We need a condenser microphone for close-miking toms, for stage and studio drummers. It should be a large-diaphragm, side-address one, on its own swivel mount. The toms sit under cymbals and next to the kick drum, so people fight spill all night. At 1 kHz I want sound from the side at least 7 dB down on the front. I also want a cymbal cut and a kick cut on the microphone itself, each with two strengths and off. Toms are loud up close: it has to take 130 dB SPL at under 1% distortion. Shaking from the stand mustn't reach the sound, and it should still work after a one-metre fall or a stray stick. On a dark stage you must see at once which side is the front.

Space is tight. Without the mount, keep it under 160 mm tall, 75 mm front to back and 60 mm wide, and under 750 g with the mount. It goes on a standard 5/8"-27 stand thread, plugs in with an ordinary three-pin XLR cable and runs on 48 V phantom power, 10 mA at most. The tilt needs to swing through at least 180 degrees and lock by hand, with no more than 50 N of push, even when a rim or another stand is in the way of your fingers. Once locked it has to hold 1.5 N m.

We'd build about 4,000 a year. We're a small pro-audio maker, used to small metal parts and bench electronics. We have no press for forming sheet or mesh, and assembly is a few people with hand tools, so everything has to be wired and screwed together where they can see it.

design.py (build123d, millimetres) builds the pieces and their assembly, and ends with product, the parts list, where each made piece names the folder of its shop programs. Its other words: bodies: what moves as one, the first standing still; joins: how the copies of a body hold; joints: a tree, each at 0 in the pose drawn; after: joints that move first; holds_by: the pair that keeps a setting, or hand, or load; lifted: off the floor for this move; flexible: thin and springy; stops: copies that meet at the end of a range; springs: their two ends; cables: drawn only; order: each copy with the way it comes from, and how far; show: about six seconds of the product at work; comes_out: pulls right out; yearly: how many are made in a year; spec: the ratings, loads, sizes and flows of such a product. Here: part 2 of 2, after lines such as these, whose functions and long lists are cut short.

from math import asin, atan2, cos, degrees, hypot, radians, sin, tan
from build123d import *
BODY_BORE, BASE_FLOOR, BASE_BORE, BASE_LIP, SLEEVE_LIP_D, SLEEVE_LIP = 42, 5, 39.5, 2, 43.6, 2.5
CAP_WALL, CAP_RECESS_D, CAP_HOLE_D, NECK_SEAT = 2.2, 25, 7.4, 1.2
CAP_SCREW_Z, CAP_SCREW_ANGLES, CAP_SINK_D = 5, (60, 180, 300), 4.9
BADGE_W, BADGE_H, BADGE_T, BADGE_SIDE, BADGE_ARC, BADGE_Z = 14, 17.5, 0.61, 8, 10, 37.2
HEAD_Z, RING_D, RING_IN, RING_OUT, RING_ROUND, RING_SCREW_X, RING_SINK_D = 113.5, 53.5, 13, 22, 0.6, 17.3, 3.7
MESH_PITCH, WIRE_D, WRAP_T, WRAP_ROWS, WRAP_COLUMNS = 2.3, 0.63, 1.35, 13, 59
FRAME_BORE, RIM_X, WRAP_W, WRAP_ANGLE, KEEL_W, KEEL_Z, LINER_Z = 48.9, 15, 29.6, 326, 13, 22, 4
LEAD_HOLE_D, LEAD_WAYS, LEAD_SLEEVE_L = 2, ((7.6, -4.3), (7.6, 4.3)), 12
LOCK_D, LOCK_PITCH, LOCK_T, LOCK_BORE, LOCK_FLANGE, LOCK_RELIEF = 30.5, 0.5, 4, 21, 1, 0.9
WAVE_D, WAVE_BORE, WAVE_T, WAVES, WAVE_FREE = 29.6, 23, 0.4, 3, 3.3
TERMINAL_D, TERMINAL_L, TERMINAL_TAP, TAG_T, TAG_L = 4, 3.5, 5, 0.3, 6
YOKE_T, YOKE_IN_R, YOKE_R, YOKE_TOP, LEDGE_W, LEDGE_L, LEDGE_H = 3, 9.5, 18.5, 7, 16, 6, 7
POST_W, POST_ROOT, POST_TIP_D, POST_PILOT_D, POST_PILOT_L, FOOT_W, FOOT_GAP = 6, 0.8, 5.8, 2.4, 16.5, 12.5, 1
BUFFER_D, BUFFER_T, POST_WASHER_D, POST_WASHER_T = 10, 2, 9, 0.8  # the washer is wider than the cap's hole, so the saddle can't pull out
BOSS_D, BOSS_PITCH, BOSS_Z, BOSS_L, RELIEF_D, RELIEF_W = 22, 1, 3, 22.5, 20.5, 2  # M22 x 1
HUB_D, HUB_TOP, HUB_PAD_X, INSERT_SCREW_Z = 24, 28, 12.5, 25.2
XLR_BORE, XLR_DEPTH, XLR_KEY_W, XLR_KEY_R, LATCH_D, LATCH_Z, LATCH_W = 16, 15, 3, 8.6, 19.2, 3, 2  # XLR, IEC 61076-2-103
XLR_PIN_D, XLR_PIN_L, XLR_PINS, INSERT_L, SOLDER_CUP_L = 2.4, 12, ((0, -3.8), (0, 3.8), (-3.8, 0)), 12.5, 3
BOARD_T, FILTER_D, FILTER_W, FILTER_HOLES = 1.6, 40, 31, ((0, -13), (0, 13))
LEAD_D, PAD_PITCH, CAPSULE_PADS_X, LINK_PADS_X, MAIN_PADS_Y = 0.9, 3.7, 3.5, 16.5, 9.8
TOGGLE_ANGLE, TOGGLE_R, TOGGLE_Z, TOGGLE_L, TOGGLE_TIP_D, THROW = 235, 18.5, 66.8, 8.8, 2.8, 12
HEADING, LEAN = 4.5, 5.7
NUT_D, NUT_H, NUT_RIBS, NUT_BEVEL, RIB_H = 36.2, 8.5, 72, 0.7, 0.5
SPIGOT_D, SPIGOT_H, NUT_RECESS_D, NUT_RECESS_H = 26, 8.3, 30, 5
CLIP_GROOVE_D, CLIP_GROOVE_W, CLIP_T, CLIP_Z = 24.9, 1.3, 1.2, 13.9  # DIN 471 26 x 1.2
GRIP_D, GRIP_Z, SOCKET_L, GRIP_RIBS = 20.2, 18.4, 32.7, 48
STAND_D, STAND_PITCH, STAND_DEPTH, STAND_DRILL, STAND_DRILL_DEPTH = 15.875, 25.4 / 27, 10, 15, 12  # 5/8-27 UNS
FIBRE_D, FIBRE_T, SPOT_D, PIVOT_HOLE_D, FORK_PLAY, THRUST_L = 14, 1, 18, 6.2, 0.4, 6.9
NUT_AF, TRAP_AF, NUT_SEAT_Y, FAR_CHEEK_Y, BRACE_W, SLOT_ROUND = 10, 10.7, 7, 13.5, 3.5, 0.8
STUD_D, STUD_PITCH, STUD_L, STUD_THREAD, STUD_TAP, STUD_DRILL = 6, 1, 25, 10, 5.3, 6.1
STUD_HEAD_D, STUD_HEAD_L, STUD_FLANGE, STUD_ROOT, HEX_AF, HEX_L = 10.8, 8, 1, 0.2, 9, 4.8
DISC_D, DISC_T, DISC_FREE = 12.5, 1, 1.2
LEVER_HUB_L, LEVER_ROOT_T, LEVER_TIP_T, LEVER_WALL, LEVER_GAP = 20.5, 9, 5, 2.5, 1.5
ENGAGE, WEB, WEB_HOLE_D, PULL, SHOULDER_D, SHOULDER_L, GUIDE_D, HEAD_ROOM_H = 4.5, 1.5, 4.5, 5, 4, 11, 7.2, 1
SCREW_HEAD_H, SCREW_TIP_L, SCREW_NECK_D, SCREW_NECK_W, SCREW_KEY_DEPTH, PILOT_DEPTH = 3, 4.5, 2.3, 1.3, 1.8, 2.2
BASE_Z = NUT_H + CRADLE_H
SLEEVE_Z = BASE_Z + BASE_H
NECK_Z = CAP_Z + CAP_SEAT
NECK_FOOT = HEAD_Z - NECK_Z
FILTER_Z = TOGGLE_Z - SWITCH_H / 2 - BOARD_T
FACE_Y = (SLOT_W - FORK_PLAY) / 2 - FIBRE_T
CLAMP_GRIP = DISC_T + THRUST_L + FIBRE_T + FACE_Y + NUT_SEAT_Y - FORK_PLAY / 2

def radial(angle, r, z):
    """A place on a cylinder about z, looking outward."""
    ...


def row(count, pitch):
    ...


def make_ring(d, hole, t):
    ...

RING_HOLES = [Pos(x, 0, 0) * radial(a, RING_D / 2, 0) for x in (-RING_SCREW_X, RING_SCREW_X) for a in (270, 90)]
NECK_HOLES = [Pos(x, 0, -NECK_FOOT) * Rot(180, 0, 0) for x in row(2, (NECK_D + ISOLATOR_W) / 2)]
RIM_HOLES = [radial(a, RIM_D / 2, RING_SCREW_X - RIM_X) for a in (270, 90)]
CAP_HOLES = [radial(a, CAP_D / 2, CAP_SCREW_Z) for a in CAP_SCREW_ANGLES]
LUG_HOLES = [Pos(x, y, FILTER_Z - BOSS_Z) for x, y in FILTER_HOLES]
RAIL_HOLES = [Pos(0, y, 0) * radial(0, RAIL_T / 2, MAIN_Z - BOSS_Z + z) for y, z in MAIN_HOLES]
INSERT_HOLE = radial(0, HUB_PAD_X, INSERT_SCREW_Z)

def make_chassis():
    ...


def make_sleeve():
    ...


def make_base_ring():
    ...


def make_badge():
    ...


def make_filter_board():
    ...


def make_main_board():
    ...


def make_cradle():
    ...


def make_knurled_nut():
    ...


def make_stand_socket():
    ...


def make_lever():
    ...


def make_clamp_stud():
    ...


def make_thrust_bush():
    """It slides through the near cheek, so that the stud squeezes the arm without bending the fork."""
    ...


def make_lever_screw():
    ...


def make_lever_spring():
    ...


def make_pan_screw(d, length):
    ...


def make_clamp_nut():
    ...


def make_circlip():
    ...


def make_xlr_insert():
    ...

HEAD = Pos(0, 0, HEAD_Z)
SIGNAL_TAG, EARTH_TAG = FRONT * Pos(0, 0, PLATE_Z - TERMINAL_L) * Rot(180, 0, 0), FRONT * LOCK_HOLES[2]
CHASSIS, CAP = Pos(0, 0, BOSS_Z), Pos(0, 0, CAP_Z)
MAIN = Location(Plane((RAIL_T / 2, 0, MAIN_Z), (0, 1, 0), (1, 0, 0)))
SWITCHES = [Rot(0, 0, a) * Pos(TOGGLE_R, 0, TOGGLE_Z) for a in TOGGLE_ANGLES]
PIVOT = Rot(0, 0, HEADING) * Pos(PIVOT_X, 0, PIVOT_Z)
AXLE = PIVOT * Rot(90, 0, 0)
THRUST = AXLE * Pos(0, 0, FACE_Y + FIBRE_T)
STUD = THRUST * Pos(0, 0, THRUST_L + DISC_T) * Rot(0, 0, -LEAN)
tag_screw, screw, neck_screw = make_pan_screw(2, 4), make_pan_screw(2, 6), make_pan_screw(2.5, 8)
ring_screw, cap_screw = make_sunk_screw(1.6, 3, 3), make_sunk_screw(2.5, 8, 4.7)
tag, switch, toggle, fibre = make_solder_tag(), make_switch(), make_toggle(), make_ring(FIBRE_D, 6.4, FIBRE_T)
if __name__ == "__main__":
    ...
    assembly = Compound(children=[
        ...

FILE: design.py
        *[HEAD * hole * Pos(0, 0, CAP_WALL) * neck_screw for hole in NECK_HOLES],  # Neck screw
        *[CAP * hole * Pos(0, 0, (4.7 - CAP_SINK_D) / 2) * Rot(0, 0, 30) * cap_screw for hole in CAP_HOLES],  # Cap screw
        CHASSIS * make_chassis(),  # Chassis-1
        CHASSIS * Pos(0, 0, XLR_DEPTH) * make_xlr_insert(),  # XLR insert-1
        CHASSIS * INSERT_HOLE * make_pan_screw(2, 8),  # Insert screw-1

        Pos(0, 0, FILTER_Z) * make_filter_board(),  # Filter board-1
        MAIN * make_main_board(),  # Main board-1
        *[CHASSIS * hole * Pos(0, 0, BOARD_T) * screw for hole in LUG_HOLES + RAIL_HOLES],  # Board screw
        *[place * switch for place in SWITCHES],  # Switch
        *[place * toggle for place in SWITCHES],  # Toggle
        Pos(0, 0, SLEEVE_Z) * make_sleeve(),  # Sleeve-1
        Pos(0, 0, BADGE_Z) * Rot(0, 0, 180) * make_badge(),  # Badge-1
        Pos(0, 0, BASE_Z) * make_base_ring(),  # Base ring-1
        Pos(0, 0, NUT_H) * Rot(0, 0, HEADING) * make_cradle(),  # Cradle-1
        Location() * make_knurled_nut(),  # Knurled nut-1
        Pos(0, 0, CLIP_Z) * make_circlip(),  # Circlip-1
        PIVOT * Pos(0, -FORK_PLAY / 2, 0) * make_stand_socket(),  # Stand socket-1
        *[AXLE * Pos(0, 0, z) * fibre for z in (FACE_Y, -FACE_Y - FIBRE_T)],  # Friction washer
        AXLE * Pos(0, 0, FORK_PLAY / 2 - NUT_SEAT_Y) * Rot(180, 0, 30) * make_clamp_nut(),  # Clamp nut-1
        THRUST * Rot(0, 0, 30) * make_thrust_bush(),  # Thrust bush-1
        THRUST * Pos(0, 0, THRUST_L) * make_ring(DISC_D, PIVOT_HOLE_D, DISC_T),  # Disc spring-1
        STUD * make_clamp_stud(),  # Clamp stud-1
        STUD * Pos(0, 0, LEVER_GAP) * make_lever(),  # Lever-1
        STUD * Pos(0, 0, STUD_HEAD_L + WEB) * make_lever_spring(),  # Lever spring-1
        STUD * Pos(0, 0, STUD_HEAD_L + SHOULDER_L) * Rot(0, 0, 30) * make_lever_screw(),  # Lever screw-1
    ])


def at(place, x=0, y=0, z=0):
    return list((place * Pos(x, y, z)).position)


def way(place):
    return list(place.z_axis.direction)


def thread(male, d, pitch, z0, z1, place=Location()):
    return {"male": male, "d": d, "pitch": pitch, "from": at(place, z=z0), "to": at(place, z=z1)}


def made(folder, material, finish, *threads):
    return {"folder": folder, "material": material, "finish": finish, "threads": threads}


def put(copy, side=None, travel=20):
    return {"put": [copy], "from": side, "travel": travel} if side else {"put": [copy]}


def screwed(name, holes, first=1):
    return [put(f"{name}-{k}", way(hole), 10) for k, hole in enumerate(holes, first)]


def lead(colour, *points):
    return {"d": LEAD_D, "finish": f"{colour} plastic", "through": [["microphone", *point] for point in points]}


ABOVE, BELOW, BEFORE, BEHIND = [0, 0, 1], [0, 0, -1], [-1, 0, 0], [1, 0, 0]
NEAR, FAR = way(AXLE), way(AXLE * Rot(180, 0, 0))
BLACK = "black paint"
TOGGLE = "sub-miniature toggle switch SPDT on-off-on, right-angle, 20 V 0.4 VA"
RIM_THREADS = [thread(False, 1.6, 0.35, -0.2, -1.8, hole) for hole in RIM_HOLES]

product = {
    "name": "Side-address condenser microphone for tom drums",
    "yearly": 4000,
    "pieces": {
        "Head frame": made("head_frame", "zinc", BLACK, *[thread(False, 2.5, 0.45, 0, KEEL_Z - NECK_FOOT, hole) for hole in NECK_HOLES]),
        "Front grille": made("front_grille", "stainless steel 420", BLACK, *RIM_THREADS),
        "Rear grille": made("rear_grille", "stainless steel 420", BLACK, *RIM_THREADS),
        "Front liner": made("front_liner", "fabric", "#080808 fabric"),
        "Rear liner": made("rear_liner", "fabric", "#080808 fabric"),
        "Centre liner": made("centre_liner", "fabric", "#080808 fabric"),
        "Isolator": made("isolator", "silicone", "black rubber"),  # 30 Shore A
        "Saddle": made("saddle", "PA6-GF30", "black plastic"),
        "Capsule case": made("capsule_case", "brass C360", "brass", thread(False, LOCK_D, LOCK_PITCH, 0, LOCK_T)),
        "Insulator": made("insulator", "acetal (POM)", "white plastic"),
        "Damping pad": made("damping_pad", "foam", "grey foam"),  # felted foam, 350 kPa s/m2 as fitted, which sets the supercardioid
        "Backplate": made("backplate", "brass C360", "brass"),
        "Spacer": made("spacer", "PET", "white plastic"),
        "Diaphragm": made("diaphragm", "PET", "#d4af37 plastic"),  # gilded on the side of its ring
        "Diaphragm ring": made("diaphragm_ring", "brass C360", "brass"),
        "Lock ring": made("lock_ring", "brass C360", "brass", thread(True, LOCK_D, LOCK_PITCH, LOCK_FLANGE + LOCK_RELIEF, LOCK_T)),
        "Cap": made("cap", "zinc", BLACK),

        "Chassis": made("chassis", "zinc", "nickel", thread(True, BOSS_D, BOSS_PITCH, 0, BOSS_L - RELIEF_W)),
        "Filter board": made("filter_board", "FR4", "green"),
        "Main board": made("main_board", "FR4", "green"),
        "Sleeve": made("sleeve", "brass C360", BLACK),
        "Badge": made("badge", "brass C260", "#e3ebc4 paint"),  # afterglow paint over white
        "Base ring": made("base_ring", "brass C360", BLACK, thread(False, BOSS_D, BOSS_PITCH, 0, BASE_FLOOR)),
        "Cradle": made("cradle", "zinc", BLACK),
        "Knurled nut": made("knurled_nut", "zinc", "nickel", thread(False, BOSS_D, BOSS_PITCH, NUT_RECESS_H, NUT_H + SPIGOT_H)),
        "Stand socket": made("stand_socket", "zinc", BLACK, thread(False, STAND_D, STAND_PITCH, SOCKET_L - STAND_DEPTH, SOCKET_L)),

        "Thrust bush": made("thrust_bush", "free-cutting steel 11SMnPb30", "blackened steel"),
        "Clamp stud": made("clamp_stud", "alloy steel 42CrMo4", "blackened steel", thread(True, STUD_D, STUD_PITCH, -STUD_L, STUD_THREAD - STUD_L),
                           thread(False, 3, 0.5, STUD_HEAD_L - STUD_TAP, STUD_HEAD_L)),  # thread and collar are greased
        "Lever": made("lever", "zinc", BLACK),
        "Lever spring": made("lever_spring", "stainless steel 304", "stainless steel"),  # hard-drawn spring wire
        "Lever screw": made("lever_screw", "free-cutting steel 11SMnPb30", "blackened steel", thread(True, 3, 0.5, -SHOULDER_L - SCREW_NECK_W, -SHOULDER_L - SCREW_TIP_L)),
        "Centre grille": {"bought": f"woven wire cloth ISO 9044, 11 mesh, wire {WIRE_D}, black, strip {WRAP_W} wide", "material": "stainless steel 304", "finish": BLACK},
        "Wave spring": {"bought": f"wave spring washer {WAVE_BORE} x {WAVE_D} x {WAVE_T}, free height {WAVE_FREE}, 85 N at 2", "material": "spring steel",
                        "finish": "blackened steel", "flexible": True},
        "Disc spring": {"bought": f"disc spring {DISC_D} x {PIVOT_HOLE_D} x {DISC_T}, free height {DISC_FREE}", "material": "spring steel",
                        "finish": "blackened steel"},  # flat at 1650 N when the lever is locked
        "Post screw": {"bought": "TAPPING 2.9x13"},
        "Post washer": {"bought": "large washer ISO 7093 3.2 x 9 x 0.8", "material": "steel", "finish": "zinc steel"},
        "Buffer": {"bought": f"silicone washer {POST_W} x {BUFFER_D} x {BUFFER_T}, 40 Shore A", "material": "silicone", "finish": "black rubber"},
        "Lead sleeve": {"bought": f"silicone sleeving, bore {LEAD_D}, wall 0.6, {LEAD_SLEEVE_L} long", "material": "silicone", "finish": "black rubber"},
        "Tag screw": {"bought": "ISO7045 M2x4"},
        "Ring screw": {"bought": "countersunk cross-recess screw ISO 7046 M1.6x3", "material": "steel", "finish": "blackened steel", "threads": [thread(True, 1.6, 0.35, -0.7, -3)]},
        "Cap screw": {"bought": "countersunk cross-recess screw ISO 7046 M2.5x8", "material": "steel", "finish": "blackened steel", "threads": [thread(True, 2.5, 0.45, -1.1, -8)]},
        "Neck screw": {"bought": "ISO7045 M2.5x8"},
        "Capsule screw": {"bought": "ISO7045 M2x6"},
        "Board screw": {"bought": "ISO7045 M2x6"},
        "Insert screw": {"bought": "ISO7045 M2x8"},
        "Clamp nut": {"bought": "ISO4032 M6", "finish": "blackened steel"},
        "Friction washer": {"bought": "vulcanised fibre washer 6.4 x 14 x 1", "material": "fibre", "finish": "black plastic", "grams": 0.2},
        "Circlip": {"bought": "circlip DIN 471 26 x 1.2", "material": "spring steel", "finish": "blackened steel", "flexible": True},
        "Solder tag": {"bought": "solder tag M2", "material": "brass", "finish": "tin"},
        "XLR insert": {"bought": "XLR connector insert, 3-pin male, gold contacts", "material": "PBT", "finish": "black plastic", "grams": 5,
                       "threads": [thread(False, 2, 0.4, 0, -5.5, radial(0, XLR_KEY_R, INSERT_SCREW_Z - XLR_DEPTH))]},
        "Switch": {"bought": TOGGLE, "material": "PBT", "finish": "black plastic", "grams": 2},
        "Toggle": {"bought": TOGGLE, "material": "brass", "finish": "chrome"},
    },
    "bodies": {
        "microphone": ["Chassis-1"],
        "low-pass toggle": ["Toggle-1"],
        "high-pass toggle": ["Toggle-2"],
        "nut": ["Knurled nut-1", "Circlip-1"],
        "cradle": ["Cradle-1"],
        "socket": ["Stand socket-1", "Clamp nut-1", "Thrust bush-1", "Disc spring-1", "Friction washer-1", "Friction washer-2"],  # bush and washers float along the stud
        "stud": ["Clamp stud-1", "Lever screw-1", "Lever spring-1"],
        "lever": ["Lever-1"],
    },
    "joins": [  # all small screws, the lock ring and the base ring are also set with thread lock
        *[[f"{end} liner-1", f"{end} grille-1", "glue"] for end in ("Front", "Rear")],
        *[["Centre grille-1", other, "glue"] for other in ("Head frame-1", "Centre liner-1")],  # conductive epoxy under rings and bridges earths the wires' bare ends
        *[[f"Lead sleeve-{k}", "Head frame-1", "press"] for k in (1, 2)],
        ["Diaphragm-1", "Diaphragm ring-1", "glue"],  # stretched to 60 N/m, bonded with conductive epoxy and only then cut out
        ["Switch-1", "Filter board-1", "solder"],
        ["Switch-2", "Filter board-1", "solder"],
        ["Badge-1", "Sleeve-1", "glue"],
        ["Clamp nut-1", "Stand socket-1", "glue"],  # retaining compound keeps it in; the trap takes the torque
    ],
    "joints": [
        # each toggle has three detents, at the middle and the ends
        *[{"name": name, "type": "hinge", "on": "microphone", "moves": f"{name} toggle", "at": at(SWITCHES[k]), "axis": ABOVE,
           "range": [-THROW, THROW], "holds_by": [f"Switch-{k + 1}", f"Toggle-{k + 1}"]} for k, name in enumerate(("low-pass", "high-pass"))],
        {"name": "nut", "type": "screw", "on": "microphone", "moves": "nut", "at": [0, 0, 0], "axis": BELOW, "pitch": BOSS_PITCH,
         "range": [0, 360 * (NUT_H + SPIGOT_H - BOSS_Z) / BOSS_PITCH], "comes_out": True, "lifted": True},
        {"name": "heading", "type": "hinge", "on": "nut", "moves": "cradle", "at": [0, 0, NUT_H], "axis": ABOVE,
         "after": {"nut": 90}, "lifted": True, "holds_by": ["Knurled nut-1", "Cradle-1"]},  # the base ring grips its other face
        {"name": "tilt", "type": "hinge", "on": "cradle", "moves": "socket", "at": at(PIVOT), "axis": FAR, "range": [-28, 191],
         "after": {"clamp": 90}, "lifted": True, "holds_by": ["Friction washer-1", "Cradle-1"]},  # both washers grip
        {"name": "clamp", "type": "screw", "on": "socket", "moves": "stud", "at": at(PIVOT), "axis": NEAR, "pitch": STUD_PITCH,
         "range": [0, 360 * (STUD_L - CLAMP_GRIP) / STUD_PITCH], "comes_out": True, "lifted": True},
        {"name": "lever", "type": "turn-slide", "on": "stud", "moves": "lever", "at": at(STUD), "axis": NEAR,
         "range": [0, PULL], "after": {"lever.slide": PULL}, "lifted": True},
    ],
    "stops": [
        {"joint": "tilt", "at": -28, "between": ["Stand socket-1", "Sleeve-1"]},
        {"joint": "tilt", "at": 191, "between": ["Stand socket-1", "Cradle-1"]},
        {"joint": "lever.slide", "at": 0, "between": ["Lever-1", "Clamp stud-1"]},
        {"joint": "lever.slide", "at": PULL, "between": ["Lever-1", "Lever screw-1"]},
    ],
    "springs": [{"copy": "Lever spring-1", "from": ["lever", at(STUD, z=STUD_HEAD_L + WEB)], "to": ["stud", at(STUD, z=STUD_HEAD_L + SHOULDER_L)]}],
    "cables": [
        # capsule: earth and signal, through the neck to the filter board
        *[lead(colour, (at(tag, 1 - TAG_L, 0, TAG_T), BEHIND), ([x, y, HEAD_Z - YOKE_IN_R - TAG_L], BELOW),
               *[([x, y, z], BELOW) for z in (HEAD_Z - KEEL_Z, NECK_Z - CAP_WALL)], ([CAPSULE_PADS_X, pad, FILTER_Z + BOARD_T], BELOW))
          for colour, tag, (x, y), pad in zip(("black", "white"), (EARTH_TAG, SIGNAL_TAG), LEAD_WAYS, row(2, PAD_PITCH))],
        # between the boards: signal, earth, 12 V and polarising voltage
        *[lead(colour, ([LINK_PADS_X, y, FILTER_Z], BELOW), (at(MAIN, y, MAIN_PADS_Y, BOARD_T), BEFORE))
          for colour, y in zip(("yellow", "black", "red", "orange"), row(4, PAD_PITCH))],
        # output: pins 1 (earth), 2 (hot) and 3 (cold)
        *[lead(colour, (at(CHASSIS, x, y, XLR_DEPTH + INSERT_L + SOLDER_CUP_L), ABOVE), (at(MAIN, pad, -MAIN_PADS_Y), BEHIND))
          for colour, (x, y), pad in zip(("black", "red", "blue"), XLR_PINS, row(3, PAD_PITCH))],
    ],
    "order": [
        {"group": "electrode", "steps": [put("Backplate-1"), *[put(copy, BEHIND) for copy in ("Damping pad-1", "Insulator-1", "Solder tag-1", "Tag screw-1")]]},
        {"group": "diaphragm", "steps": [put("Diaphragm ring-1"), put("Diaphragm-1", BEHIND)]},
        {"group": "capsule", "steps": [put("Capsule case-1"), *[put(copy, BEHIND) for copy in (
            "@diaphragm", "Spacer-1", "@electrode", "Wave spring-1", "Lock ring-1", "Solder tag-2", "Tag screw-2")]]},
        *[{"group": end.lower(), "steps": [put(f"{end} grille-1"), put(f"{end} liner-1", side, 35)]} for end, side in (("Front", BEHIND), ("Rear", BEFORE))],
        {"group": "centre", "steps": [put("Centre grille-1"), put("Centre liner-1", BEFORE, 35)]},
        {"group": "head", "steps": [
            put("Head frame-1"), put("@centre", BEFORE, 40), *[put(copy, BELOW) for copy in ("Lead sleeve-1", "Lead sleeve-2", "Isolator-1", "Cap-1")],
            *screwed("Neck screw", NECK_HOLES), {"put": ["Saddle-1"], "path": [[0, 0, 16], [35, 0, 0]]},
            *[put(copy, BELOW) for copy in ("Buffer-1", "Post washer-1", "Post screw-1")],
            put("@capsule", BEFORE, 30), *[put(f"Capsule screw-{k}", BEHIND, 30) for k in (1, 2)],
            put("@front", BEFORE), put("@rear", BEHIND), *screwed("Ring screw", RING_HOLES)]},
        {"group": "filter", "steps": [put("Filter board-1"), *[{"put": [f"Switch-{k}", f"Toggle-{k}"], "from": ABOVE, "travel": 10} for k in (1, 2)]]},
        {"group": "mount", "steps": [
            put("Cradle-1"), put("Knurled nut-1", BELOW), put("Circlip-1", ABOVE), put("Friction washer-1", NEAR), put("Friction washer-2", FAR),
            put("Stand socket-1", ABOVE), put("Clamp nut-1", FAR),
            *[put(copy, NEAR, 30) for copy in ("Thrust bush-1", "Disc spring-1", "Clamp stud-1", "Lever-1", "Lever spring-1", "Lever screw-1")]]},
        put("Chassis-1"), put("XLR insert-1", BELOW, 35), *screwed("Insert screw", [INSERT_HOLE]),
        put("@filter", BEFORE, 45), *screwed("Board screw", LUG_HOLES), put("@head", ABOVE), *screwed("Cap screw", CAP_HOLES),
        put("Main board-1", BEHIND), *screwed("Board screw", RAIL_HOLES, 3),
        put("Sleeve-1", BELOW, 70), put("Base ring-1", BELOW, 30), put("Badge-1", BEFORE), put("@mount", BELOW, 70),
    ],
    "show": [
        {"move": {"clamp": 90}, "seconds": 0.8},
        {"move": {"tilt": 95}, "seconds": 1.3},
        {"move": {"tilt": -15}, "seconds": 1.3},
        {"move": {"tilt": 0, "clamp": 0}, "seconds": 0.8},
        {"move": {"low-pass": THROW, "high-pass": -THROW}, "seconds": 0.5},
        {"move": {"low-pass": -THROW, "high-pass": THROW}, "seconds": 0.7},
        {"move": {"low-pass": 0, "high-pass": 0}, "seconds": 0.5},
    ],
    "spec": {"volts": 48, "size": [92, None, 142], "mates": [["Stand socket-1", "5/8-27"]],
             "loads": [{"joint": "tilt", "newton_metres": 1.5}, {"joint": "clamp", "newtons": 50}]},
}
